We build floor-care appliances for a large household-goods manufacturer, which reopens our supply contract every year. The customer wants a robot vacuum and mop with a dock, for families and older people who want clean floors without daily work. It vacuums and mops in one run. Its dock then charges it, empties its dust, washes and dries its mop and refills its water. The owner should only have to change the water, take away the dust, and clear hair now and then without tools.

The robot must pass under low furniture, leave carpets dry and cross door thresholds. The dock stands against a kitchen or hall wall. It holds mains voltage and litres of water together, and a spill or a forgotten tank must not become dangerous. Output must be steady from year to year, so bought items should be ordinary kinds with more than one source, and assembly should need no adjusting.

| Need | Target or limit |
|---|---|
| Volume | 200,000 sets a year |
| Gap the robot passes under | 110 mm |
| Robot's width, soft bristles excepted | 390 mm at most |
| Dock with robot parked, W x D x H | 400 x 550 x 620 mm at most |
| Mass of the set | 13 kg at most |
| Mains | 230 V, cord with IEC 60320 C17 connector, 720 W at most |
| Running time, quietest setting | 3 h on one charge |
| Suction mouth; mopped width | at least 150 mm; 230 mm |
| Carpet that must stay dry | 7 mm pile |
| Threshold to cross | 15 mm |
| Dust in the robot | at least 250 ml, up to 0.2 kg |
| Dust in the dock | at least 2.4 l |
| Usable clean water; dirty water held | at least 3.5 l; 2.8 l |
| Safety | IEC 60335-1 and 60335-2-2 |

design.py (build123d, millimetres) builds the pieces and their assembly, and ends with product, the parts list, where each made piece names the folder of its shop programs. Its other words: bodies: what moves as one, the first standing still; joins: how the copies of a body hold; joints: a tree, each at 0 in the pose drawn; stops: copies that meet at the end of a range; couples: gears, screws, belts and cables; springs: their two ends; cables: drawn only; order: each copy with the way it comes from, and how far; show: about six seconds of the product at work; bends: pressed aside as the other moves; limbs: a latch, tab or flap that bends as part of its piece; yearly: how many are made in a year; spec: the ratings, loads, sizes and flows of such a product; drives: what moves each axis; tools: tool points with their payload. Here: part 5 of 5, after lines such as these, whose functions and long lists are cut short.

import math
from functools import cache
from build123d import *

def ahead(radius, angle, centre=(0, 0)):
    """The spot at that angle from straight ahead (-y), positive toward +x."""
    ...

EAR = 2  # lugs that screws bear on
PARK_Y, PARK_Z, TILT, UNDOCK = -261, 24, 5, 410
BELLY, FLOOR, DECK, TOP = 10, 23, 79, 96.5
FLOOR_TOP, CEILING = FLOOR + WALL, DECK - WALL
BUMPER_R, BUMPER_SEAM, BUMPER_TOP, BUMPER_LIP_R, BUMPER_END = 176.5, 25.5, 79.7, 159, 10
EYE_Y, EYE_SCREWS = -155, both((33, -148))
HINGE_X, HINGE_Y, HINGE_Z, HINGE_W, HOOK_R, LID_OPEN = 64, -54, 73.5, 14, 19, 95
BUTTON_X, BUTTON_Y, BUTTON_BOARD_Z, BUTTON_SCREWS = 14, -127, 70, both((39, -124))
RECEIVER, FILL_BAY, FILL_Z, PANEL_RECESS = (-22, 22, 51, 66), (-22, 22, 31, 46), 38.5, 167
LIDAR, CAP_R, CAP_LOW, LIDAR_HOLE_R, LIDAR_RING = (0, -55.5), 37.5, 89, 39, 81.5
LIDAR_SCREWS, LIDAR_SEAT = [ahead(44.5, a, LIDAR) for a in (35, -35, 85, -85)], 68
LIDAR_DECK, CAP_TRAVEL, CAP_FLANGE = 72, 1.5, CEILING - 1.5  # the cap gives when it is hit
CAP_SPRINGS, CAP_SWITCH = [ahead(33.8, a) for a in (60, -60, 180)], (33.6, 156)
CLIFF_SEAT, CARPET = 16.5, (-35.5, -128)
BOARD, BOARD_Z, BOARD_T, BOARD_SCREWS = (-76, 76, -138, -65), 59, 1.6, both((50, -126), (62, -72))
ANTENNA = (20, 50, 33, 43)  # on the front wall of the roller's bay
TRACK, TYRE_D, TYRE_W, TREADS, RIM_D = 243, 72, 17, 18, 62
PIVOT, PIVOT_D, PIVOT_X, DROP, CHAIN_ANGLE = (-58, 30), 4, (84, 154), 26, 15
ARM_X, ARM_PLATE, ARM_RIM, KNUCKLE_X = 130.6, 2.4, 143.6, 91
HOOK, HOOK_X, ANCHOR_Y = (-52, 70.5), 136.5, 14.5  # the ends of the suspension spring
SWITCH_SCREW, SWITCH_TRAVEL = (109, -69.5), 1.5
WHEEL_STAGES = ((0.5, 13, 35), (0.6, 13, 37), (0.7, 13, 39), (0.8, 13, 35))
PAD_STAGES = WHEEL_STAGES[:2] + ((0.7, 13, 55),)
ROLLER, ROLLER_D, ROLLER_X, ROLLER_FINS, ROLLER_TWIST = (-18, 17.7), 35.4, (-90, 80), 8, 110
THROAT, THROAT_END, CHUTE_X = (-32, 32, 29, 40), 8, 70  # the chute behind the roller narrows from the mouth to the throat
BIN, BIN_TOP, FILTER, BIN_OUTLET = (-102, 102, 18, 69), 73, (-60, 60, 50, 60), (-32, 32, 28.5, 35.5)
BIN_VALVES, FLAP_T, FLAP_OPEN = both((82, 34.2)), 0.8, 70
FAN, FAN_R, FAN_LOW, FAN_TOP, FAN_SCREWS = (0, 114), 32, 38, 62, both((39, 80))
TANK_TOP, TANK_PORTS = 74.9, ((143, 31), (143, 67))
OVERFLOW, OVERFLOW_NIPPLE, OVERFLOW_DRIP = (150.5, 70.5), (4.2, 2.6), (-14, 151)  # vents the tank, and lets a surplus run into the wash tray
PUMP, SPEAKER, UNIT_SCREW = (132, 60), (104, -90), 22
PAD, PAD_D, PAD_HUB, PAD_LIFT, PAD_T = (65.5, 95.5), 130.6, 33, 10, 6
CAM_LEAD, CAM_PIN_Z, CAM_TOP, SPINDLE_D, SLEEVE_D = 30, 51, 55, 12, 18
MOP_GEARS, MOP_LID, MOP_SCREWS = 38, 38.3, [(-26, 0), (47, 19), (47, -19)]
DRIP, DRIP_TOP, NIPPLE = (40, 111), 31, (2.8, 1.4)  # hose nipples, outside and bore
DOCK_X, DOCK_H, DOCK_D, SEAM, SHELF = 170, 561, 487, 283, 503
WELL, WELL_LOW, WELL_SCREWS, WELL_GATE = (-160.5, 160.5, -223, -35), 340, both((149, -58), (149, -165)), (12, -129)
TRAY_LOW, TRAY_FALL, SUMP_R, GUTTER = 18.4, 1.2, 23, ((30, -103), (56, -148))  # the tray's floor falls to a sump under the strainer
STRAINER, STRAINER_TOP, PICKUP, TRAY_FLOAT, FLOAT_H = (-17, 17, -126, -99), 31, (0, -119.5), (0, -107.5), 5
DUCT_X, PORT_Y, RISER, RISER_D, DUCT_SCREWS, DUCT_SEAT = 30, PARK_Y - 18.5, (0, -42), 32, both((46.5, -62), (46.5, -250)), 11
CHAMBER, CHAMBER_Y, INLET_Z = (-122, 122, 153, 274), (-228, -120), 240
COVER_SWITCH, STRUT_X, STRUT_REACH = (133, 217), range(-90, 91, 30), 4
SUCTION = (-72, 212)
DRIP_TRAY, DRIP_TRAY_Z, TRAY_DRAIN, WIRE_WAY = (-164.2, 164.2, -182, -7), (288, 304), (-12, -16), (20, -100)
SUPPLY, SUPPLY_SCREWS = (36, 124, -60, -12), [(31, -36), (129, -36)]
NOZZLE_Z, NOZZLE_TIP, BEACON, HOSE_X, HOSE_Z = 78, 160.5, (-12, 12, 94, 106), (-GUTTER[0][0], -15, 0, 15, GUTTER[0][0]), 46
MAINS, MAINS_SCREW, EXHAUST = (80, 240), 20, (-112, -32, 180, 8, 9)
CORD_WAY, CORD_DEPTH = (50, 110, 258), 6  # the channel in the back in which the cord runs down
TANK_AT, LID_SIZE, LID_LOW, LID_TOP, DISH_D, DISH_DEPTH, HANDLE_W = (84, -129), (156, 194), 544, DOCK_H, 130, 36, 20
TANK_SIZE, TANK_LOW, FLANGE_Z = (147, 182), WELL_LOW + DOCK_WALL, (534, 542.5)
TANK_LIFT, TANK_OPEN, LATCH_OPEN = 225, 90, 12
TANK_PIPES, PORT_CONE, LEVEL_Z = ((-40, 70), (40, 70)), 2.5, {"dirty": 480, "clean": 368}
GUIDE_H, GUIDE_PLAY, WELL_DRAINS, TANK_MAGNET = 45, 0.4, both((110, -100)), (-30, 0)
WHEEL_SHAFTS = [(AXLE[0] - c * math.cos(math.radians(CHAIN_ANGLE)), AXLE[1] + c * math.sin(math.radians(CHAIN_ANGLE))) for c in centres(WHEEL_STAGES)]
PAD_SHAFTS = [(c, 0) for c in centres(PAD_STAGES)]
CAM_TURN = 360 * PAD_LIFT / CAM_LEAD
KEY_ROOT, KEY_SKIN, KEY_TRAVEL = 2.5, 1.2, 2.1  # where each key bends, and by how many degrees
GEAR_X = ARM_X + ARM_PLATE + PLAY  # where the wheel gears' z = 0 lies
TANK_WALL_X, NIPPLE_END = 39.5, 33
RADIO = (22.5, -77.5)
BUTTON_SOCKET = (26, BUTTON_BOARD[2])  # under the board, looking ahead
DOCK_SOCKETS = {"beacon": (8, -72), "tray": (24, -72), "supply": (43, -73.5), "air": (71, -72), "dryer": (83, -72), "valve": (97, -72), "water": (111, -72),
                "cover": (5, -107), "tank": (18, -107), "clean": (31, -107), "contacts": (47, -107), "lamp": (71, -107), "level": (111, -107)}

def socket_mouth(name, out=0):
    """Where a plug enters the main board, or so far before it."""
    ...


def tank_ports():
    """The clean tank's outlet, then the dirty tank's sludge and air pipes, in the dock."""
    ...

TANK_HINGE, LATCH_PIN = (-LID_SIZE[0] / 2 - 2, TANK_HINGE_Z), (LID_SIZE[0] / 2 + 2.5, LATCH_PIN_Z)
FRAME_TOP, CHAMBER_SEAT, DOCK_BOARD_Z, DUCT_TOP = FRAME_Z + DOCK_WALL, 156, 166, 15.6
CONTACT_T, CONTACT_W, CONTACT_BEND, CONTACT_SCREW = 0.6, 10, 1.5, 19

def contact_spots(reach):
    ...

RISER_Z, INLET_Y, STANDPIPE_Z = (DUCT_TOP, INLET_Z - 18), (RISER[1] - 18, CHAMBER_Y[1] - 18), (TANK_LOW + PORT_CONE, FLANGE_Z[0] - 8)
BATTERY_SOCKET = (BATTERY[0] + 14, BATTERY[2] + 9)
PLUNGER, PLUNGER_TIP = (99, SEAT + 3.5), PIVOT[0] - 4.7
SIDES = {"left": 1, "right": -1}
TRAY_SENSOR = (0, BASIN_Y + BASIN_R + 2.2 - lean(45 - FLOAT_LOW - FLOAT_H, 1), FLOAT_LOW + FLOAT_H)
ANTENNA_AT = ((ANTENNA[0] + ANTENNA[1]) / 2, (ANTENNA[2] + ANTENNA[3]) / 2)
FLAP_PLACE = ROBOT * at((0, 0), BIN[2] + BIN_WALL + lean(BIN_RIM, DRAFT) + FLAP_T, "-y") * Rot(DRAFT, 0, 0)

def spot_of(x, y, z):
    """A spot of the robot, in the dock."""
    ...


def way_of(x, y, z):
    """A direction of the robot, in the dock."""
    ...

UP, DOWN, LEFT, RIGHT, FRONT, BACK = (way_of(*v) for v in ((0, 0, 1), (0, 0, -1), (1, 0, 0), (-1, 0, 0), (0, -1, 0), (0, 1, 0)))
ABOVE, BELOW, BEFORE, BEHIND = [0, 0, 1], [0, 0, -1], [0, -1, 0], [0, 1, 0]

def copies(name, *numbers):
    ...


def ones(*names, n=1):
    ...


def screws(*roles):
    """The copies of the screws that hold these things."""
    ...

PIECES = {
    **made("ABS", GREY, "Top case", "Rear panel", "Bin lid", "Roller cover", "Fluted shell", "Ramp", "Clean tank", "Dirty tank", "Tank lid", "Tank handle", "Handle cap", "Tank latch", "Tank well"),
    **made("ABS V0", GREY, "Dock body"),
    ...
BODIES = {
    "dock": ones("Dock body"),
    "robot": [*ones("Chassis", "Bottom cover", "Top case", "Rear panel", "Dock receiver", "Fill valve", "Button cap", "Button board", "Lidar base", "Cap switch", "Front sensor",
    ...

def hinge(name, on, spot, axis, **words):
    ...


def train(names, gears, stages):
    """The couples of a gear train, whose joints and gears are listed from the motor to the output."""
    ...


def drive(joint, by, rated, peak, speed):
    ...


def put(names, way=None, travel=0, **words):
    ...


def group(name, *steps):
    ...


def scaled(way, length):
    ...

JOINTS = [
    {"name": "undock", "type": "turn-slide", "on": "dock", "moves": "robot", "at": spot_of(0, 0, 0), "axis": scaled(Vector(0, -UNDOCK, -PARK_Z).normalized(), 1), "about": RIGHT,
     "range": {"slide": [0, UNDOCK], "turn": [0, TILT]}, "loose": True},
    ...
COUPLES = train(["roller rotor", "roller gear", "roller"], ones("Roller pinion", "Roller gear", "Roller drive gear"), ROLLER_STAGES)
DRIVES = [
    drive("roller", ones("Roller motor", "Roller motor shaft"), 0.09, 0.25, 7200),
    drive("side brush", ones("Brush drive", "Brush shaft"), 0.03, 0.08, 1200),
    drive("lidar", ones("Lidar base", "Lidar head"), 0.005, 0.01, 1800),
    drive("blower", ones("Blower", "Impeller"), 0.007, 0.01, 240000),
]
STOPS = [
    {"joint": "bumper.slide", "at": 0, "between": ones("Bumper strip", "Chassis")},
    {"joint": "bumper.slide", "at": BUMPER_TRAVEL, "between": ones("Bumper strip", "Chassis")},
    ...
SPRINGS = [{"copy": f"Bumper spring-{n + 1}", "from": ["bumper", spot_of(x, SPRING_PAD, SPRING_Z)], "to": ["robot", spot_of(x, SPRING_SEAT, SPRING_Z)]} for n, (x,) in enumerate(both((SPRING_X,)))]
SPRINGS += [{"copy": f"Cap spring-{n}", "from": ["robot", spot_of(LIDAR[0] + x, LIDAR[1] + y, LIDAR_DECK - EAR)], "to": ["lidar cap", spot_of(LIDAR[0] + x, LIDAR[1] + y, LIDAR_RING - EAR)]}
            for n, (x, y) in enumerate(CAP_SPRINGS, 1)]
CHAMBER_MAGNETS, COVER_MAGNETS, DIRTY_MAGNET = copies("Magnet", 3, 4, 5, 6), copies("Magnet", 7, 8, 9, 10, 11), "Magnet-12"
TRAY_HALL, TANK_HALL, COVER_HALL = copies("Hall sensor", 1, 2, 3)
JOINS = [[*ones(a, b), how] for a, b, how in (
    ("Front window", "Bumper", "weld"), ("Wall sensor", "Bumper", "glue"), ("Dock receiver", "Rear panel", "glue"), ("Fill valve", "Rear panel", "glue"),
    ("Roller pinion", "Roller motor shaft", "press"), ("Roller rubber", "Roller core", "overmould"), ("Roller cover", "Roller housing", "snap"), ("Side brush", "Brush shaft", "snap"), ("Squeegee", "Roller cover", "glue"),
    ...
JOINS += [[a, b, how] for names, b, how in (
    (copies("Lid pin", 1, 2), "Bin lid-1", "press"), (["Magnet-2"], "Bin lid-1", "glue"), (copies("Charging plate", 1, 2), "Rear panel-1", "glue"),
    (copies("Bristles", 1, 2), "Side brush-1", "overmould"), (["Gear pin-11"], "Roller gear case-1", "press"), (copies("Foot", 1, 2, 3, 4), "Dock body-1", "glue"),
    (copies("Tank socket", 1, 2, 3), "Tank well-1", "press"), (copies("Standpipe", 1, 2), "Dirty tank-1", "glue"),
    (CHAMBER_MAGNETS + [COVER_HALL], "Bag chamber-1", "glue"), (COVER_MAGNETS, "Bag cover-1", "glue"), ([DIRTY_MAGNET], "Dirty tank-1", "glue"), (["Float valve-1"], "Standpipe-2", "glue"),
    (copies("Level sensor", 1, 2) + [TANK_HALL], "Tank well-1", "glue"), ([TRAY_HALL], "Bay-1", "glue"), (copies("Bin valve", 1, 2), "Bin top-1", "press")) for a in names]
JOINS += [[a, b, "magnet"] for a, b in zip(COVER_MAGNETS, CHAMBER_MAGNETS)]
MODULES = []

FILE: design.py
for n, (side, s) in enumerate(SIDES.items(), 1):
    Side, out, inward = side.capitalize(), way_of(s, 0, 0), way_of(-s, 0, 0)

    # wheel module
    arm, cover = ones(f"{Side} wheel arm", f"{Side} arm cover")
    pins = copies("Gear pin", 3 * n - 2, 3 * n - 1, 3 * n)
    motor_case, rotor, inner, outer, wheel, tyre = ones("Wheel motor", "Wheel motor shaft", "Inner ring 688", "Outer ring 688", "Wheel", "Tyre", n=n)
    gears = ones("Motor pinion", "First gear", "Second gear", "Third gear", "Output gear", n=n)
    names = [f"{side} wheel rotor", *(f"{side} wheel gear {k}" for k in (1, 2, 3)), f"{side} wheel"]
    BODIES[f"{side} arm"] = [arm, cover, motor_case, outer, *pins, *screws(f"{side} arm cover", f"{side} wheel motor")]
    BODIES[f"{side} plunger"] = ones(f"{Side} plunger")
    BODIES.update({name: [gear] for name, gear in zip(names, gears)})
    BODIES[names[0]].append(rotor)
    BODIES[names[-1]] += [inner, wheel, tyre, *screws(f"{side} wheel")]
    JOINTS.append(hinge(f"{side} arm", "robot", spot_of(s * ARM_X, *PIVOT), RIGHT, range=[0, DROP]))
    JOINTS += [hinge(name, f"{side} arm", spot_of(s * GEAR_X, *shaft), LEFT) for name, shaft in zip(names, WHEEL_SHAFTS)]
    JOINTS.append({"name": f"{side} plunger", "type": "slide", "on": "robot", "moves": f"{side} plunger", "at": spot_of(s * PLUNGER[0], PLUNGER_TIP, PLUNGER[1]), "axis": BACK,
                   "range": [0, SWITCH_TRAVEL], "after": {f"{side} arm": DROP}, "holds_by": "load"})  # the switch's spring pushes it out behind the flag as the arm drops
    COUPLES += train(names, gears, WHEEL_STAGES)
    DRIVES.append(drive(names[-1], [motor_case, rotor], 0.35, 0.9, 480))
    STOPS += [{"joint": f"{side} arm", "at": angle, "between": [arm, stop]} for angle, stop in ((0, "Top case-1"), (DROP, "Chassis-1"))]
    SPRINGS.append({"copy": f"Suspension spring-{n}", "from": [f"{side} arm", spot_of(s * HOOK_X, *HOOK)], "to": ["robot", spot_of(s * HOOK_X, ANCHOR_Y, HOOK[1])]})
    JOINS += [[gears[0], rotor, "press"], [inner, gears[4], "press"], [outer, arm, "glue"], [tyre, wheel, "overmould"], *([pin, arm, "press"] for pin in pins)]
    MODULES += [
        group(f"{side} wheel", put([wheel]), put([tyre], out, 20)),
        group(f"{side} wheel module", put([arm]), put([inner, outer], inward, 10), put([motor_case, rotor], inward, 15), put(screws(f"{side} wheel motor"), out, 20),
              put(pins, out, 20), *(put([gears[k]], out, 35) for k in (0, 1, 3, 2, 4)), put([cover], out, 10), put(screws(f"{side} arm cover"), out, 15),
              put([f"@{side} wheel"], inward, 50), put(screws(f"{side} wheel"), inward, 15), put([f"Pivot pin-{n}"], out, 75))]

    # mop module
    base, case, spindle, cam_pin, magnet, holder, cloth, drag = ones("Mop base", "Mop case", "Pad spindle", "Cam pin", "Pad magnet", "Pad disc", "Mop cloth", "Drag ring", n=n)
    sleeve, cap = ones(f"{Side} pad sleeve", f"{Side} cam cap")
    motor_case, rotor = ones("Mop motor", "Mop motor shaft", n=n)
    inner, outer, *gears = ones("Inner ring 688", "Outer ring 688", "Motor pinion", "First gear", "Second gear", n=n + 2)
    pins, keeper = copies("Gear pin", 2 * n + 5, 2 * n + 6), screws(f"{side} keeper")
    names = [f"{side} pad rotor", f"{side} pad gear 1", f"{side} pad gear 2", f"{side} pad"]
    BODIES.update({names[0]: [gears[0], rotor], names[1]: [gears[1]], names[2]: [gears[2]], names[3]: [sleeve, cap, inner], f"{side} pad lift": [spindle, cam_pin, magnet, holder, cloth, *keeper]})
    JOINTS += [hinge(name, "robot", spot_of(s * (PAD[0] + x), PAD[1], MOP_GEARS), way_of(0, 0, s)) for name, (x, _) in zip(names, PAD_SHAFTS)]
    JOINTS.append({"name": f"{side} pad lift", "type": "screw", "on": names[3], "moves": f"{side} pad lift", "at": spot_of(s * PAD[0], PAD[1], CAM_PIN_Z), "axis": way_of(0, 0, -s),
                   "range": [0, CAM_TURN], "pitch": s * CAM_LEAD, "holds_by": [drag, spindle]})
    COUPLES += train(names, [*gears, sleeve], PAD_STAGES)
    DRIVES.append(drive(names[3], [motor_case, rotor], 0.15, 0.45, 1200))
    STOPS += [{"joint": f"{side} pad lift", "at": 0, "between": [cam_pin, sleeve]}, {"joint": f"{side} pad lift", "at": CAM_TURN, "between": [cam_pin, cap]}]
    JOINS += [[gears[0], rotor, "press"], [inner, cap, "press"], [outer, case, "glue"], [cap, sleeve, "weld"], [cam_pin, spindle, "press"], [magnet, spindle, "press"],
              [keeper[0], magnet, "magnet"], [drag, base, "press"], *([pin, base, "press"] for pin in pins),
              [cloth, holder, "glue"]]  # hook tape is glued to the disc, and the cloth peels off it for washing
    MODULES += [
        group(f"{side} spindle", put([spindle]), put([magnet], UP, 25), put([cam_pin], out, 20)),
        group(f"{side} mop case", put([case]), put([inner, outer], DOWN, 30), put([motor_case, rotor], UP, 15), put(screws(f"{side} mop motor"), DOWN, 15), put([gears[0]], DOWN, 10)),
        group(f"{side} mop module", put([base]), put([drag], DOWN, 10), put(pins, UP, 20), put([gears[2]], UP, 20), put([gears[1]], UP, 20), put([sleeve], UP, 20), put([f"@{side} spindle"], UP, 40),
              put([cap], UP, 20), put([f"@{side} mop case"], UP, 35)),
        group(f"{side} pad", put([holder]), put(keeper, UP, 10), put([cloth], DOWN, 10))]

    # the dock's tank on this side
    kind = "clean" if s > 0 else "dirty"
    tank = f"{kind.capitalize()} tank-1"
    lid, seal, handle, handle_cap, latch, hinge_pin, latch_pin = ones("Tank lid", "Tank seal", "Tank handle", "Handle cap", "Tank latch", "Tank hinge pin", "Latch pin", n=n)
    fittings = [put(ones("Tank valve"), ABOVE, 205)] if s > 0 else [put([DIRTY_MAGNET], BELOW, 5), put(copies("Standpipe", 1, 2), ABOVE, 205), put(ones("Return bend", "Float valve"), ABOVE, 45)]
    axle = lambda x, z: [s * (TANK_AT[0] + x), TANK_AT[1], z]
    BODIES.update({f"{kind} tank": [tank, seal, *(copy for step in fittings for copy in step["put"])], f"{kind} lid": [lid, handle, handle_cap, hinge_pin], f"{kind} latch": [latch, latch_pin]})
    JOINTS += [{"name": f"{kind} tank", "type": "slide", "on": "dock", "moves": f"{kind} tank", "at": axle(0, TANK_LOW), "axis": ABOVE, "range": [0, TANK_LIFT], "comes_out": True},
               hinge(f"{kind} lid", f"{kind} tank", axle(*TANK_HINGE), [0, -s, 0], range=[0, TANK_OPEN], after={f"{kind} tank": TANK_LIFT, f"{kind} latch": LATCH_OPEN}, holds_by=[latch, tank]),
               hinge(f"{kind} latch", f"{kind} lid", axle(*LATCH_PIN), [0, -s, 0], range=[0, LATCH_OPEN], holds_by="hand")]  # shut, the seal's push holds it by friction
    JOINS += [[handle, lid, "weld"], [handle_cap, handle, "weld"], [seal, tank, "glue"], [hinge_pin, lid, "press"], [latch_pin, latch, "press"]]
    MODULES += [
        group(f"{kind} lid", put([lid]), put([handle], ABOVE, 15), put([handle_cap], ABOVE, 10)),
        group(f"{kind} tank", put([tank]), *fittings, put([seal], ABOVE, 5), put([f"@{kind} lid"], ABOVE, 30), put([hinge_pin], BEHIND, 120),
              put([latch], path=[scaled(BELOW, 0.5), scaled(out, 15)]), put([latch_pin], BEHIND, 125))]

ORDER = [
    *MODULES,
    group("roller", put(ones("Roller core")), put(ones("Roller rubber"), LEFT, 175), put(ones("Roller plug"), RIGHT, 15), put(ones("Inner ring 685", "Outer ring 685"), RIGHT, 10),
          put(ones("Roller end block"), RIGHT, 10)),
    group("roller cover", put(ones("Roller cover")), put(ones("Squeegee"), way_of(0, -0.6, 0.8), 15)),
    group("roller drive", put(ones("Roller gear case")), put(ones("Inner ring 6801", "Outer ring 6801"), LEFT, 20), put(ones("Roller motor", "Roller motor shaft"), RIGHT, 20),
          put(screws("roller motor"), LEFT, 20), put(["Gear pin-11"], LEFT, 20), *(put(ones(name), LEFT, 30) for name in ("Roller drive gear", "Roller gear", "Roller pinion", "Roller gear lid")),
          put(screws("gear lid"), LEFT, 15)),
    group("roller module", put(ones("Roller housing")), put(["@roller"], DOWN, 40), put(["@roller drive"], LEFT, 50), put(screws("gear case"), LEFT, 25)),
    group("caster", put(ones("Caster fork")), put(ones("Caster wheel"), DOWN, 25), put(ones("Caster axle"), LEFT, 40)),
    group("side brush", put(ones("Side brush")), put(copies("Bristles", 1, 2), in_place="poured")),  # the tufts lie in the mould and the brush is moulded round them
    group("water tank", put(ones("Water tank")), put(ones("Water tank top"), UP, 5)),
    group("bin top", put(ones("Bin top")), put(ones("Bin seal") + copies("Bin valve", 1, 2), DOWN, 15)),
    group("bin", put(ones("Dust bin")), put(ones("Dirt flap"), path=[scaled(BACK, 3), scaled(UP, 50)]), put(ones("Filter"), UP, 50), put(["@bin top"], UP, 15)),
    group("bin lid", put(ones("Bin lid")), put(["Magnet-2"], DOWN, 25)),
    group("fan duct", put(ones("Fan duct")), put(ones("Outlet seal"), FRONT, 5)),
    group("rear panel", put(ones("Rear panel")), put(copies("Charging plate", 1, 2), BACK, 15), put(ones("Dock receiver", "Fill valve"), FRONT, 20)),
    group("lidar cap", put(ones("Cap ring")), put(ones("Lidar cap"), UP, 5), put(screws("lidar cap"), DOWN, 20)),
    group("lidar", put(ones("Lidar base", "Lidar head")), put(ones("Cap switch") + copies("Cap spring", 1, 2, 3), UP, 25), put(["@lidar cap"], UP, 25)),
    group("top", put(ones("Top case")), put(["Magnet-1"], UP, 15), put(["@bin lid"], turn={"at": spot_of(0, HINGE_Y, HINGE_Z), "axis": LEFT, "angle": 30}, path=[way_of(0, 18, -3), scaled(UP, 40)]),
          put(["Lid pin-1"], path=[scaled(LEFT, 26), scaled(DOWN, 60)]), put(["Lid pin-2"], path=[scaled(RIGHT, 26), scaled(DOWN, 60)]), put(screws("hinges"), DOWN, 55),
          put(ones("Button cap"), DOWN, 60), put(ones("Button board"), DOWN, 55), put(["@lidar"], DOWN, 80), put(screws("buttons", "lidar"), DOWN, 60)),
    group("bumper", put(ones("Bumper")), put(ones("Front window"), BACK, 190), put(ones("Wall sensor"), path=[scaled(LEFT, 15), scaled(BACK, 120)])),
    group("robot", put(ones("Chassis")), put(["@caster"], DOWN, 40), put(ones("Left wheel switch", "Left plunger"), UP, 50), put(ones("Right wheel switch", "Right plunger"), UP, 50),
          put(screws("switches"), UP, 55), put(["@left wheel module", "@right wheel module"], path=[scaled(UP, 15), scaled(FRONT, 6.4), scaled(UP, 70)]), put(screws("caster", "pivots"), UP, 50),
          put(copies("Suspension spring", 1, 2) + copies("Bumper spring", 1, 2) + ones("Counterweight", "Antenna"), UP, 55), put(screws("counterweight"), UP, 55),
          put(["@left mop module", "@right mop module", "@fan duct", "@water tank"], UP, 60), put(screws("mops"), UP, 55), put(ones("Blower", "Impeller"), UP, 45),
          put(ones("Brush drive", "Brush shaft"), UP, 75),
          put(ones("Fan clamp", "Front sensor", "Mop pump", "Speaker", "Muffler") + copies("Light barrier", 1, 2), UP, 55), put(screws("units"), UP, 55),
          put(["@roller module"], DOWN, 70), put(ones("Main board", "Bellows"), UP, 55), put(screws("main board"), UP, 25), put(["@bin", "@rear panel"], UP, 60), put(["@top"], UP, 80),
          put(screws("top case"), DOWN, 80), put(ones("Battery", "Carpet sensor") + copies("Cliff sensor", 1, 2, 3, 4), DOWN, 55),
          put(ones("Bottom cover"), DOWN, 25), put(screws("bottom cover"), DOWN, 25), put(["@roller cover"], DOWN, 15), put(["@bumper"], FRONT, 190), put(ones("Bumper strip"), DOWN, 30),
          put(screws("strip"), DOWN, 35), put(["@side brush", "@left pad"], DOWN, 35), put(["@right pad"], DOWN, 35)),
    group("bay", put(ones("Bay")), put(ones("Beacon", "Refill nozzle", "Dryer duct") + [TRAY_HALL], BEHIND, 45)),
    group("duct cover", put(ones("Duct cover")), put(ones("Duct seal"), ABOVE, 5)),
    group("elbow", put(ones("Elbow")), put(ones("Riser seal"), BELOW, 10)),
    group("bag chamber", put(ones("Bag chamber")), put(ones("Motor seal"), BEHIND, 20), put(ones("Suction motor"), BEHIND, 20), put(screws("suction motor"), BEHIND, 110), put(ones("Inlet pipe"), BEHIND, 130),
          put(["@elbow"], BEHIND, 80), put([COVER_HALL], BEHIND, 220), put(ones("Chamber filter", "Chamber seal") + CHAMBER_MAGNETS, BEFORE, 115)),
    group("shell", put(ones("Fluted shell")), put(ones("Status lamp"), BEHIND, 240)),
    group("tank well", put(ones("Tank well")), put(copies("Tank socket", 1, 2, 3) + [TANK_HALL], BELOW, 20), put(copies("Level sensor", 1, 2), BEHIND, 35)),
    group("bag cover", put(ones("Bag cover")), put(COVER_MAGNETS, BEHIND, 55)),
    group("ramp", put(ones("Ramp")), put(ones("Port seal"), UP, 10)),
    put(ones("Dock body")), put(copies("Foot", 1, 2, 3, 4), BELOW, 5), put(ones("Floor duct", "Water pump", "Air pump", "Diverter valve", "Dryer"), ABOVE, 290),
    put(screws("floor duct", "dock units"), ABOVE, 290), put(["@duct cover"], BELOW, 10), put(["@bay"], ABOVE, 290), put(screws("duct cover", "bay"), BELOW, 20),
    put(ones("Wash tray", "Riser"), ABOVE, 290), put(ones("Tray float"), path=[scaled(ABOVE, 12), scaled(BEFORE, 20), scaled(ABOVE, 280)]),
    put(ones("Strainer"), path=[scaled(ABOVE, 22), scaled(BEFORE, 20), scaled(ABOVE, 270)]),
    put(["@ramp"], ABOVE, 290), put(ones("Dock frame"), ABOVE, 145), put(screws("frame"), ABOVE, 205),
    put(ones("Power unit") + copies("Dock contact", 1, 2), ABOVE, 250), put(screws("supply", "contacts"), ABOVE, 190), put(ones("Dock board"), ABOVE, 190), put(screws("dock board"), ABOVE, 190),
    put(["@bag chamber"], ABOVE, 190), put(screws("bag chamber"), ABOVE, 190), put(ones("Mains inlet"), BEHIND, 30), put(screws("mains inlet"), BEHIND, 15),
    put(copies("Nut", 1, 2), path=[scaled(BEFORE, 8), scaled(ABOVE, 110)]),
    # hoses and sensors are connected through the open gap between body and well, and only then does the shell go over both
    put(ones("Drip tray"), ABOVE, 70), put(["@tank well"], ABOVE, 30), put(screws("tank well"), ABOVE, 190), put(["@shell"], ABOVE, 240), put(screws("shell"), ABOVE, 75),
    put(ones("Dust bag"), BEFORE, 130), put(["@bag cover"], BEFORE, 70),
    put(["@clean tank", "@dirty tank"], ABOVE, TANK_LIFT), put(["@robot"], path=[scaled(FRONT, 200), scaled(ABOVE, 600)]),
]

PAIR, HOSE, CABLE_CHANNEL = ["red plastic", "black plastic"], ["clear hose"], 106.9


def cables(d, finishes, *spots, on="robot", end=None):
    """One wire or hose for each finish, side by side through spots of the robot or of the dock. The last spot may be on another body."""
    points = [Vector(spot_of(*spot) if on == "robot" else spot) for spot in spots]
    legs = [(b - a).normalized() for a, b in zip(points, points[1:])]
    ways = [(a + b).normalized() for a, b in zip(legs[:1] + legs, legs + legs[-1:])]
    sides, side = [], ways[0].cross(Vector(UP)) if abs(ways[0].Z) < 0.9 else Vector(LEFT)
    for way in ways:
        level = way.cross(Vector(UP))
        side = (level * math.copysign(1, level.dot(side)) if level.length > 0.6 else side - way * side.dot(way)).normalized()
        sides.append(side)
    bodies = [on] * (len(points) - 1) + [end or on]
    return [{"d": d, "finish": finish, "through": [[body, scaled(point + side * d * (k - (len(finishes) - 1) / 2), 1), scaled(way, 1)]
                                                   for body, point, side, way in zip(bodies, points, sides, ways)]} for k, finish in enumerate(finishes)]


def lead(name, *spots, d=1.2, finishes=PAIR, end=None):
    """From a socket of the main board."""
    return cables(d, finishes, *((*socket_mouth(name, out), BOARD_Z + BOARD_T + 2) for out in (0, 1.5)), *spots, end=end)


def dock_lead(name, *spots, finishes=PAIR):
    return cables(1.4, finishes, *((*DOCK_SOCKETS[name], DOCK_BOARD_Z + BOARD_T + rise) for rise in (7, 12)), *spots, on="dock")


def channel(side, z):
    """The way to the tail between the bin's well and the wheel's."""
    return [(side * CABLE_CHANNEL, y, z) for y in (4, 16, 42)]


def wire_way(x, y):
    """Up through the drip tray's chimney, so far off its middle."""
    return [(WIRE_WAY[0] + x, WIRE_WAY[1] + y, z) for z in (DRIP_TRAY_Z[0] - 8, DRIP_TRAY_Z[0] + 8, DRIP_TRAY_Z[1] + 8)]


def turret_loop(z):
    """The slack over the roller housing that lets the top be lifted off, and plugged in, 100 above the chassis."""
    return [(x, y, z) for x, y in ((14, -34), (25, -14), (24, 3), (6, 9), (-14, 8), (-23, -3), (-17, -15))]


def mirrored(side, *spots):
    return [(side * x, y, z) for x, y, z in spots]


CONTACT_ENDS = [(*spot, CHAMBER_SEAT + CONTACT_T) for spot in contact_spots(CONTACT_SCREW + 5)]
CLEAN_PORT, SLUDGE_PORT, AIR_PORT = ([(x, y, z) for z in (WELL_LOW - 14, DRIP_TRAY_Z[1], DRIP_TRAY_Z[0] - 4, DRIP_TRAY_Z[0] - 10)] for x, y in tank_ports())
WASH_RIGHT, DRAIN, SLUDGE, AIR_OUT, WASH_LEFT = ([(x, y, HOSE_Z) for y in (-78, -87)] for x in HOSE_X)
CAP_SWITCH_AT = ahead(*CAP_SWITCH, LIDAR)

# Supply rails
#   230 V, 3.2 A: mains inlet, two wires to the power unit, which has the fuse and the relay of the suction motor (two-core cable)
#   20 V, 4 A: power unit to dock board, whose MOSFETs switch the dryer (1.5 A), air pump (0.4 A), water pump (0.3 A), the two valve coils (0.15 A each) and, with the robot
#     parked, the contacts (1.5 A); beacon, level and Hall sensors and status lamp take 5 V from its regulator
#   The robot asks for wash, refill, emptying and drying by infrared. No water runs with the dirty tank out or full, the clean tank empty or the tray's float up,
#     and the suction motor stays off without the bag cover
#   14.4 V, 5.5 A at most: battery to main board. A charger chip feeds it from the plates with 1.5 A up to 16.8 V, and needs no controller. All else lies behind a power
#     latch, which the dock or the power key sets and the controller lets go. Each wheel and pad motor (0.3 A, 1 A peak) has a DRV8870 bridge, the roller (1 A, 2.5 A peak)
#     and the side brush (0.15 A) a MOSFET; the controller reads the current of pads, roller and side brush. The blower (2.8 A) has its own driver and takes a speed signal
#   5 V, 1.5 A: step-down converter, for lidar, carpet sensor, speaker amplifier and pump (MOSFET)
#   3.3 V, 0.5 A: regulator, for controller, radio, encoders, cliff, wall and front sensors, light barriers, cap switch, receiver, wheel switches and buttons, each on its own input
#   Either button, a lifted wheel, a cliff or a blow on the cap stops the drives: the controller takes all bridges and MOSFETs low
LOOMS = [
    # the battery's lead lies in a loop, so that the battery drops out far enough to be unplugged
    lead("battery", (-84, -118, 61), (-83, -112, 56), (-72, -111, 55.5), (-63, -111, 51), (-61, -111, 36), (-51, -111, 29), (-41, -111, 36), (-41, -111, 50), (-46, -107, 56.7),
         (-52, -101, 56.5), (BATTERY_SOCKET[0], BATTERY_SOCKET[1] - 2.5, 55.5), d=1.8),
    lead("roller", (50, -52, 58), (43, -36, 54), (36, -24, 50), (37, -14, 50), (44.2, -8.3, 44.2), d=1.5, end="roller float"),
    lead("side brush", (-83, -105, 66), (-88, -99, 69.5), (-92, -92, 66)),
    lead("left pad", (86, -87, 66), (94, -70, 70), (102, -30, 70), *channel(1, 70), (107, 70, 71), (108.3, 84, 73), (108.3, 94.2, 73)),
    lead("right pad", (-29, -50, 53), (-45, -38, 50.5), (-90, -20, 52), *channel(-1, 53), (-107.5, 62, 57), (-108, 76, 69), (-108.3, 86, 73), (-108.3, 94.2, 73)),
    lead("pump", (88, -94, 66), (97, -70, 68), (104, -30, 67.5), *channel(1, 67.5), (110, 53, 66), (119.2, 58, 65)),
    lead("blower", (88, -114, 67), (91, -90, 73), (98, -30, 73), *channel(1, 73), (106.5, 64, 73), (96, 77, 72.5), (68, 90, 72), (48, 103, 71), (26, 108, 71), (12, 110, 70.8), d=1.5),
    *(lead("charge", (91, -101, 66 + k), (101 + 2 * k, -70, 69 + k), (106 + 2 * k, -30, 65.5), *channel(1, 65 - 2.2 * k), (106.5, 64, 64 - k), (96, 76, 66 - k), (60, 79, 68), (35, 100, 68),
           *tail, d=1.4, finishes=[finish]) for k, (finish, tail) in enumerate((
               (PAIR[0], [(30, 125, 73), (33, 143, 74.6), (35, 151, 74.6), (36, 157, 71), (37.2, 163.4, 64.3)]), (PAIR[1], [(22, 132, 68), (-10, 142, 68), (-34, 149, 66), (-37.2, 156, 64.5), (-37.2, 163.4, 64.3)])))),
    lead("speaker", (-35, -60, 59.5), (-31, -64, 56.4), (-20, -74, 55.6), (50, -86, 55.6), (74, -89, 55.8), (SPEAKER[0] - 17, SPEAKER[1], 54)),
    lead("receiver", (-19, -50, 54), (-40, -34, 50.5), (-88, -17, 54), *channel(-1, 56), (-106.5, 64, 58), (-96, 77, 63), (-68, 80, 70), (-42, 102, 72), (-24, 138, 68), (-12, 151, 60), (-10, 159, 58.5)),
    lead("lidar", (-1, -52, 61), *turret_loop(60), (-8, -27, 60), (-4.5, -38, 61), (-4, -42, LIDAR_SEAT - EAR)),
    lead("cap", (7, -52, 59), *turret_loop(57), (-2, -22, 57), (11, -24.5, 59.5), (*CAP_SWITCH_AT, LIDAR_SEAT - EAR - 1), (*CAP_SWITCH_AT, LIDAR_DECK)),
    cables(1.13, ["grey plastic"], (RADIO[0] + 6, RADIO[1] + 6.5, 64.2), (29, -62, 64), (31, -54, 58), (33, -50, 49), (ANTENNA_AT[0], -47.6, ANTENNA[3] - 2)),
    lead("right switch", (-51, -58, 55), (-55, -56, 47), (-70, -55, 43), (-84, -66, 40), (-92.5, -68, 36)),
    lead("left switch", (83, -81, 58), (85, -76, 44), (87, -70, 38), (92.5, -68, 36)),
    lead("wall sensor", (-62, -144, 62), (-76, -141, 58), (-100, -124, 56), (-122, -99, 53), (-133, -83, 50), (-140, -82, 56), (-146.5, -85, 53), end="bumper"),
    lead("carpet", (-33, -143, 57), (-43, -143, 48), (-47.5, -138, 39), (-46, -131, 31.5), (-39, -128, 31), (*CARPET, FLOOR + 4)),
    lead("front sensor", (38, -58.5, 61), (36, -58.5, 58), (34, -64, 57.6), (30, -80, 57.6), (20, -110, 57), (12, -132, 56), (10, EYE_Y + 12, 56)),
    lead("buttons", (36, -144, 63.5), (50, -139, 67), (60, -122, 72.5), (62, -102, 73), (54, -94, 73), (48, -104, 73), (53, -122, 73.5), (45, -139, 68), (32, -142, 67.8), (26.5, -139.5, 68),
         (*BUTTON_SOCKET, BUTTON_BOARD_Z - 2)),  # its loop lets the top be lifted off
    *(wire for side, s in SIDES.items() for wire in (
        lead(f"{side} wheel", *mirrored(s, (82, -69, 62), (80, -60, 56), (77, -62, 49), (83, -69, 51), (92.3, -70.4, 54.9)), end=f"{side} arm"),
        lead(f"{side} barrier", *mirrored(s, (50, -143, 58), (55, -143, 47), (60, -142, 42))),
        lead(f"{side} front cliff", *mirrored(s, (39, -143, 57), (45, -145, 42), (*ahead(154, 18.5), FLOOR + 4))))),
    lead("left side cliff", (84, -126, 56), (86, -114, 44), (93, -104, 31), (108, -93, 28.5), (124, -79, 29), (136, -72, 31), (*ahead(155.5, 64), FLOOR + 4)),
    lead("right side cliff", (-73, -142, 58), (-92, -127, 50), (-109, -114, 47), (-134, -86, 41), (-139, -75, 32), (*ahead(155.5, -64), FLOOR + 4)),
    # water in the robot: overflow to the floor, fill valve to tank, tank to pump, pump to a drip hole over each pad
    cables(6, HOSE, (NIPPLE_END, *OVERFLOW), (26, 150.5, 70), (10, 151.5, 62), (-4, 151.5, 52), (-13, 151, 42), (*OVERFLOW_DRIP, DRIP_TOP + 4), (*OVERFLOW_DRIP, DRIP_TOP)),
    cables(4, HOSE, (8, 158, FILL_Z), (15, 157, 40), (20, 152, 50), (21, 145, 62), (27, 143, 67), (NIPPLE_END, *TANK_PORTS[1])),
    cables(4, HOSE, (NIPPLE_END, *TANK_PORTS[0]), (28, 143, 31.3), (23.5, 142, 39), (29, 134.5, 50), (34.3, 122, 54), (40, 113.5, 55), (56, 113.5, 54), (82, 111, 52), (93, 88, 52), (112, 77, 57), (134, 75, 65), (142, 66, 61), (142, 65, 51)),
    *(cables(3.6, HOSE, (142, 55, 51), (142, 54, 62), (132, 47, 66), (116, 53, 60), (111, 68, 55), (96, 77, 48), (60, 77, 48), *tail) for tail in (
        [(47, 90, 49), (41, 106, 46), (*DRIP, DRIP_TOP + 5), (*DRIP, DRIP_TOP)],
        [(44, 89, 50), (27, 84, 50), (10, 77, 50), (-18, 78, 50), (-32, 90, 48), (-39, 106, 45), (-DRIP[0], DRIP[1], DRIP_TOP + 5), (-DRIP[0], DRIP[1], DRIP_TOP)])),
    # the dock's wiring
    *(cables(2.4, [finish], (x, -24 - CORD_DEPTH, MAINS[1] + 2), (x, -38, 238), (x, -44, 215), (x, -44, CHAMBER_SEAT + 32), on="dock") for x, finish in ((73, "brown plastic"), (87, "blue plastic"))),
    cables(5, ["black rubber"], (SUPPLY[0], -20, 182), (24, -13, 186), (0, -8, 194), (-22, -10, 204), (-32, -20, 212), (SUCTION[0] + 32, -22, SUCTION[1]), on="dock"),
    dock_lead("supply", (44, -68, 185), (45, SUPPLY[2], 184)),
    dock_lead("contacts", (50, -98, 186), (54, -74, 183), (54, -63.5, 173), (52, -64, 162), (49, -68, 158.5), CONTACT_ENDS[0], finishes=PAIR[:1]),
    dock_lead("contacts", (42, -102, 187), (10, -92, 184), (-17, -86, 172), (-32, -74, 161.5), CONTACT_ENDS[1], finishes=PAIR[1:]),
    dock_lead("lamp", (60, -104, 230), *wire_way(4, -3), (14, -118, 322), (-60, -190, 322), (-120, -227.6, 328), (-126, -228.2, 345), (-126, -228.4, 500), (-126, -228.2, 513)),
    dock_lead("level", (100, -100, 215), (34, -96, 266), *wire_way(4, 4), (20, -70, 324), (10, -24, 338), (-60, -22, 420), (-TANK_AT[0], -23, 455), (-TANK_AT[0], -23, LEVEL_Z["dirty"] - 14)),
    dock_lead("clean", (29, -102, 235), *wire_way(-2, 5), (34, -78, 324), (74, -30, 328), (TANK_AT[0], -23, 342), (TANK_AT[0], -23, LEVEL_Z["clean"] - 14)),
    dock_lead("tank", (23, -104, 205), (23, -103, 255), *wire_way(-4, -2), (0, -108, 324), (-36, -124, 333), (-TANK_AT[0] - TANK_MAGNET[0] + 6, TANK_AT[1], WELL_LOW - 2.5)),
    dock_lead("cover", (20, -112, 193), (100, -113, 205), (126, -113, 210), (133, -126, 213), (COVER_SWITCH[0], -200, COVER_SWITCH[1]), (COVER_SWITCH[0], CHAMBER_Y[0] + 8, COVER_SWITCH[1])),
    dock_lead("water", (120, -74, 190), (140, -76, 175), (143, -76, 146), (140, -66, 80), (134, -52, 45)),
    dock_lead("valve", (115, -78, 194), (143, -81, 178), (147, -79, 146), (144, -66, 110), (140, -32, 80), (112, -22, 50), (85, -24, 34), finishes=PAIR + ["blue plastic"]),
    dock_lead("beacon", (14, -66, 190), (24, -48, 186), (22, -19, 165), (22, -19, 146), (21, -46, 112), (12, -64, 102), (8, -73, 100)),
    dock_lead("tray", (27, -62, 188), (27, -36, 180), (19, -23, 162), (19, -23, 146), (34, -30, 110), (38, -34, 60), (26, -58, 28), (10, -76, TRAY_SENSOR[2]), (3, TRAY_SENSOR[1] + 5, TRAY_SENSOR[2])),
    dock_lead("air", (60, -64, 202), (28, -40, 194), (20, -12, 168), (20, -12, 146), (-20, -8, 110), (-90, -12, 90), (-122, -30, 60), (-122, -39, 50)),
    dock_lead("dryer", (66, -63, 206), (30, -36, 197), (23.5, -15, 168), (23.5, -15, 146), (0, -9, 100), (-32, -20, 74), (-49, -33, 74)),

    # water in the dock: clean tank, pump, valve, then nozzle or gutters; tray to dirty tank, which the air pump empties of air; its exhaust and the drip tray run into the wash tray
    cables(7, HOSE, *CLEAN_PORT, (104, -68, 250), (138, -82, 205), (141, -84, 146), (131, -58, 120), (127, -50, 108), (127, -50, 98), on="dock"),
    cables(7, HOSE, (113, -50, 98), (113, -50, 108), (98, -37, 124), (80, -25, 104), (70, -24, 68), (70, -24, 56), on="dock"),
    cables(7, HOSE, (79, -24, 56), (79, -24, 66), (66, -44, 90), (34, -58, 86), (6, -63, NOZZLE_Z), (0, -74, NOZZLE_Z), on="dock"),
    *(cables(7, HOSE, (61, -24, 56), (61, -24, 64), *middle, *port, (port[0][0], -95, HOSE_Z - 1), (port[0][0], GUTTER[0][1], 42), on="dock") for port, middle in (
        (WASH_LEFT, [(52, -34, 74), (39, -48, 57), (31.5, -64, HOSE_Z)]), (WASH_RIGHT, [(50, -19, 76), (30, -12, 66), (0, -12, 46), (-26, -22, 38), (-32, -48, 40), (-30.5, -66, HOSE_Z - 1)]))),
    cables(7, HOSE, *SLUDGE_PORT, (-30, -52, 267), (0, -36, 264), (13, -18, 248), (14, -17, 200), (14, -18, 160), (14, -18, 140), (16, -22, 104), (20, -32, 64), (19.5, -51, 39), (7, -67, 39), *SLUDGE,
           (0, -99, 49), (0, -111, 51), (0, -118.5, 44), (*PICKUP, STRAINER_TOP + 6), on="dock"),
    cables(7, HOSE, *AIR_PORT, (-134, -72, 255), (-143, -80, 200), (-143, -80, 146), (-132, -58, 120), (-129, -52, 108), (-129, -52, 98), on="dock"),
    cables(7, HOSE, (-115, -52, 98), (-115, -52, 108), (-96, -55, 124), (-50, -64, 126), (0, -66, 124), (24, -56, 114), (29, -44, 92), (28, -46, 62), (19, -62, HOSE_Z), *AIR_OUT, (AIR_OUT[0][0], -97, HOSE_Z - 1), on="dock"),
    cables(7, HOSE, *((*TRAY_DRAIN, z) for z in (DRIP_TRAY_Z[0] - 8, 220, 160, 140)), (-16, -20, 108), (-22, -32, 76), (-22, -49, 52), (-16, -66, HOSE_Z), *DRAIN, (DRAIN[0][0], -97, HOSE_Z - 1), on="dock"),
]
CABLES = [wire for loom in LOOMS for wire in loom]


def cleaning(seconds, clock, out, level, lift, pads):
    move = {"undock.slide": out, "undock.turn": level, "lidar": 540 * clock, "side brush": 540 * clock, "roller": 720 * clock, "blower": 1440 * clock}
    for side in SIDES:
        move.update({f"{side} wheel": round(360 * out / (math.pi * TYRE_D)), f"{side} pad": pads + lift, f"{side} pad lift": lift})
    return {"move": move, "seconds": seconds, "steady": True}


product = {
    "name": "Robot vacuum and mop in its dock",
    "yearly": 200000,
    "pieces": PIECES, "bodies": BODIES, "joins": JOINS, "joints": JOINTS, "stops": STOPS, "couples": COUPLES, "springs": SPRINGS, "drives": DRIVES, "cables": CABLES, "order": ORDER,
    "tools": [{"on": "Dust bin-1", "at": spot_of(0, (BIN[2] + BIN[3]) / 2, FLOOR_TOP), "payload_kg": 0.2}],
    "limbs": [{"name": f"{side} key", "of": "Button cap-1", "box": [[min(s * KEY_ROOT, s * 40), BUTTON_Y - 14, BUTTON_BOARD_Z], [max(s * KEY_ROOT, s * 40), BUTTON_Y + 14, DECK + 1]],
               "at": spot_of(s * KEY_ROOT, BUTTON_Y, DECK - KEY_SKIN / 2), "axis": way_of(0, s, 0), "range": [0, KEY_TRAVEL]} for side, s in SIDES.items()]
    + [{"name": "dirt flap", "of": "Dirt flap-1", "box": [[THROAT[0], THROAT[2], -1], [THROAT[1], THROAT[3] - 1, FLAP_T + 1]],
        "at": scaled((FLAP_PLACE * Pos(0, THROAT[3] - 1, FLAP_T / 2)).position, 1), "axis": LEFT, "range": [-FLAP_OPEN, FLAP_OPEN]}],
    "bends": [copies("Mop cloth", 1, 2), ones("Bellows", "Roller housing"), ones("Bellows", "Dust bin"), ones("Refill nozzle", "Fill valve"), *(ones("Dock contact", "Charging plate", n=n) for n in (1, 2)),
              *(ones("Port seal", name) for name in ("Roller cover", "Roller rubber", "Squeegee")), *([tuft, other] for tuft in copies("Bristles", 1, 2) for other in ones("Port seal", "Ramp"))],
    "show": [
        cleaning(1.0, 1.0, 170, 0, 0, 0), cleaning(1.0, 2.0, UNDOCK, TILT, 0, 0),
        cleaning(0.5, 2.5, UNDOCK, TILT, CAM_TURN, 0), cleaning(1.5, 4.0, UNDOCK, TILT, CAM_TURN, 900), cleaning(0.5, 4.5, UNDOCK, TILT, 0, 900),
        cleaning(1.0, 5.5, 170, 0, 0, 900), cleaning(1.0, 6.5, 0, 0, 0, 900),
    ],
    "spec": {"size": [2 * BUMPER_R, DOCK_D, DOCK_H], "grams": 11600, "volts": 230, "watts": 720, "run_hours": 3, "hot": {"Dryer-1": 45},
             "flows": [{"of": "air", "in": spot_of(0, ROLLER[0] + 12, 34), "out": spot_of(0, BIN[2] + 18, 34), "open": {"dirt flap": FLAP_OPEN}, "bore": 8},
                       {"of": "air", "in": spot_of(0, BIN[3] - 5, 32), "out": spot_of(-48, FAN[1] + 22, 50), "bore": 4},
                       {"of": "air", "in": [0, PORT_Y, DUCT_TOP], "out": [0, INLET_Y[1] - 10, INLET_Z], "bore": 8}]},
}
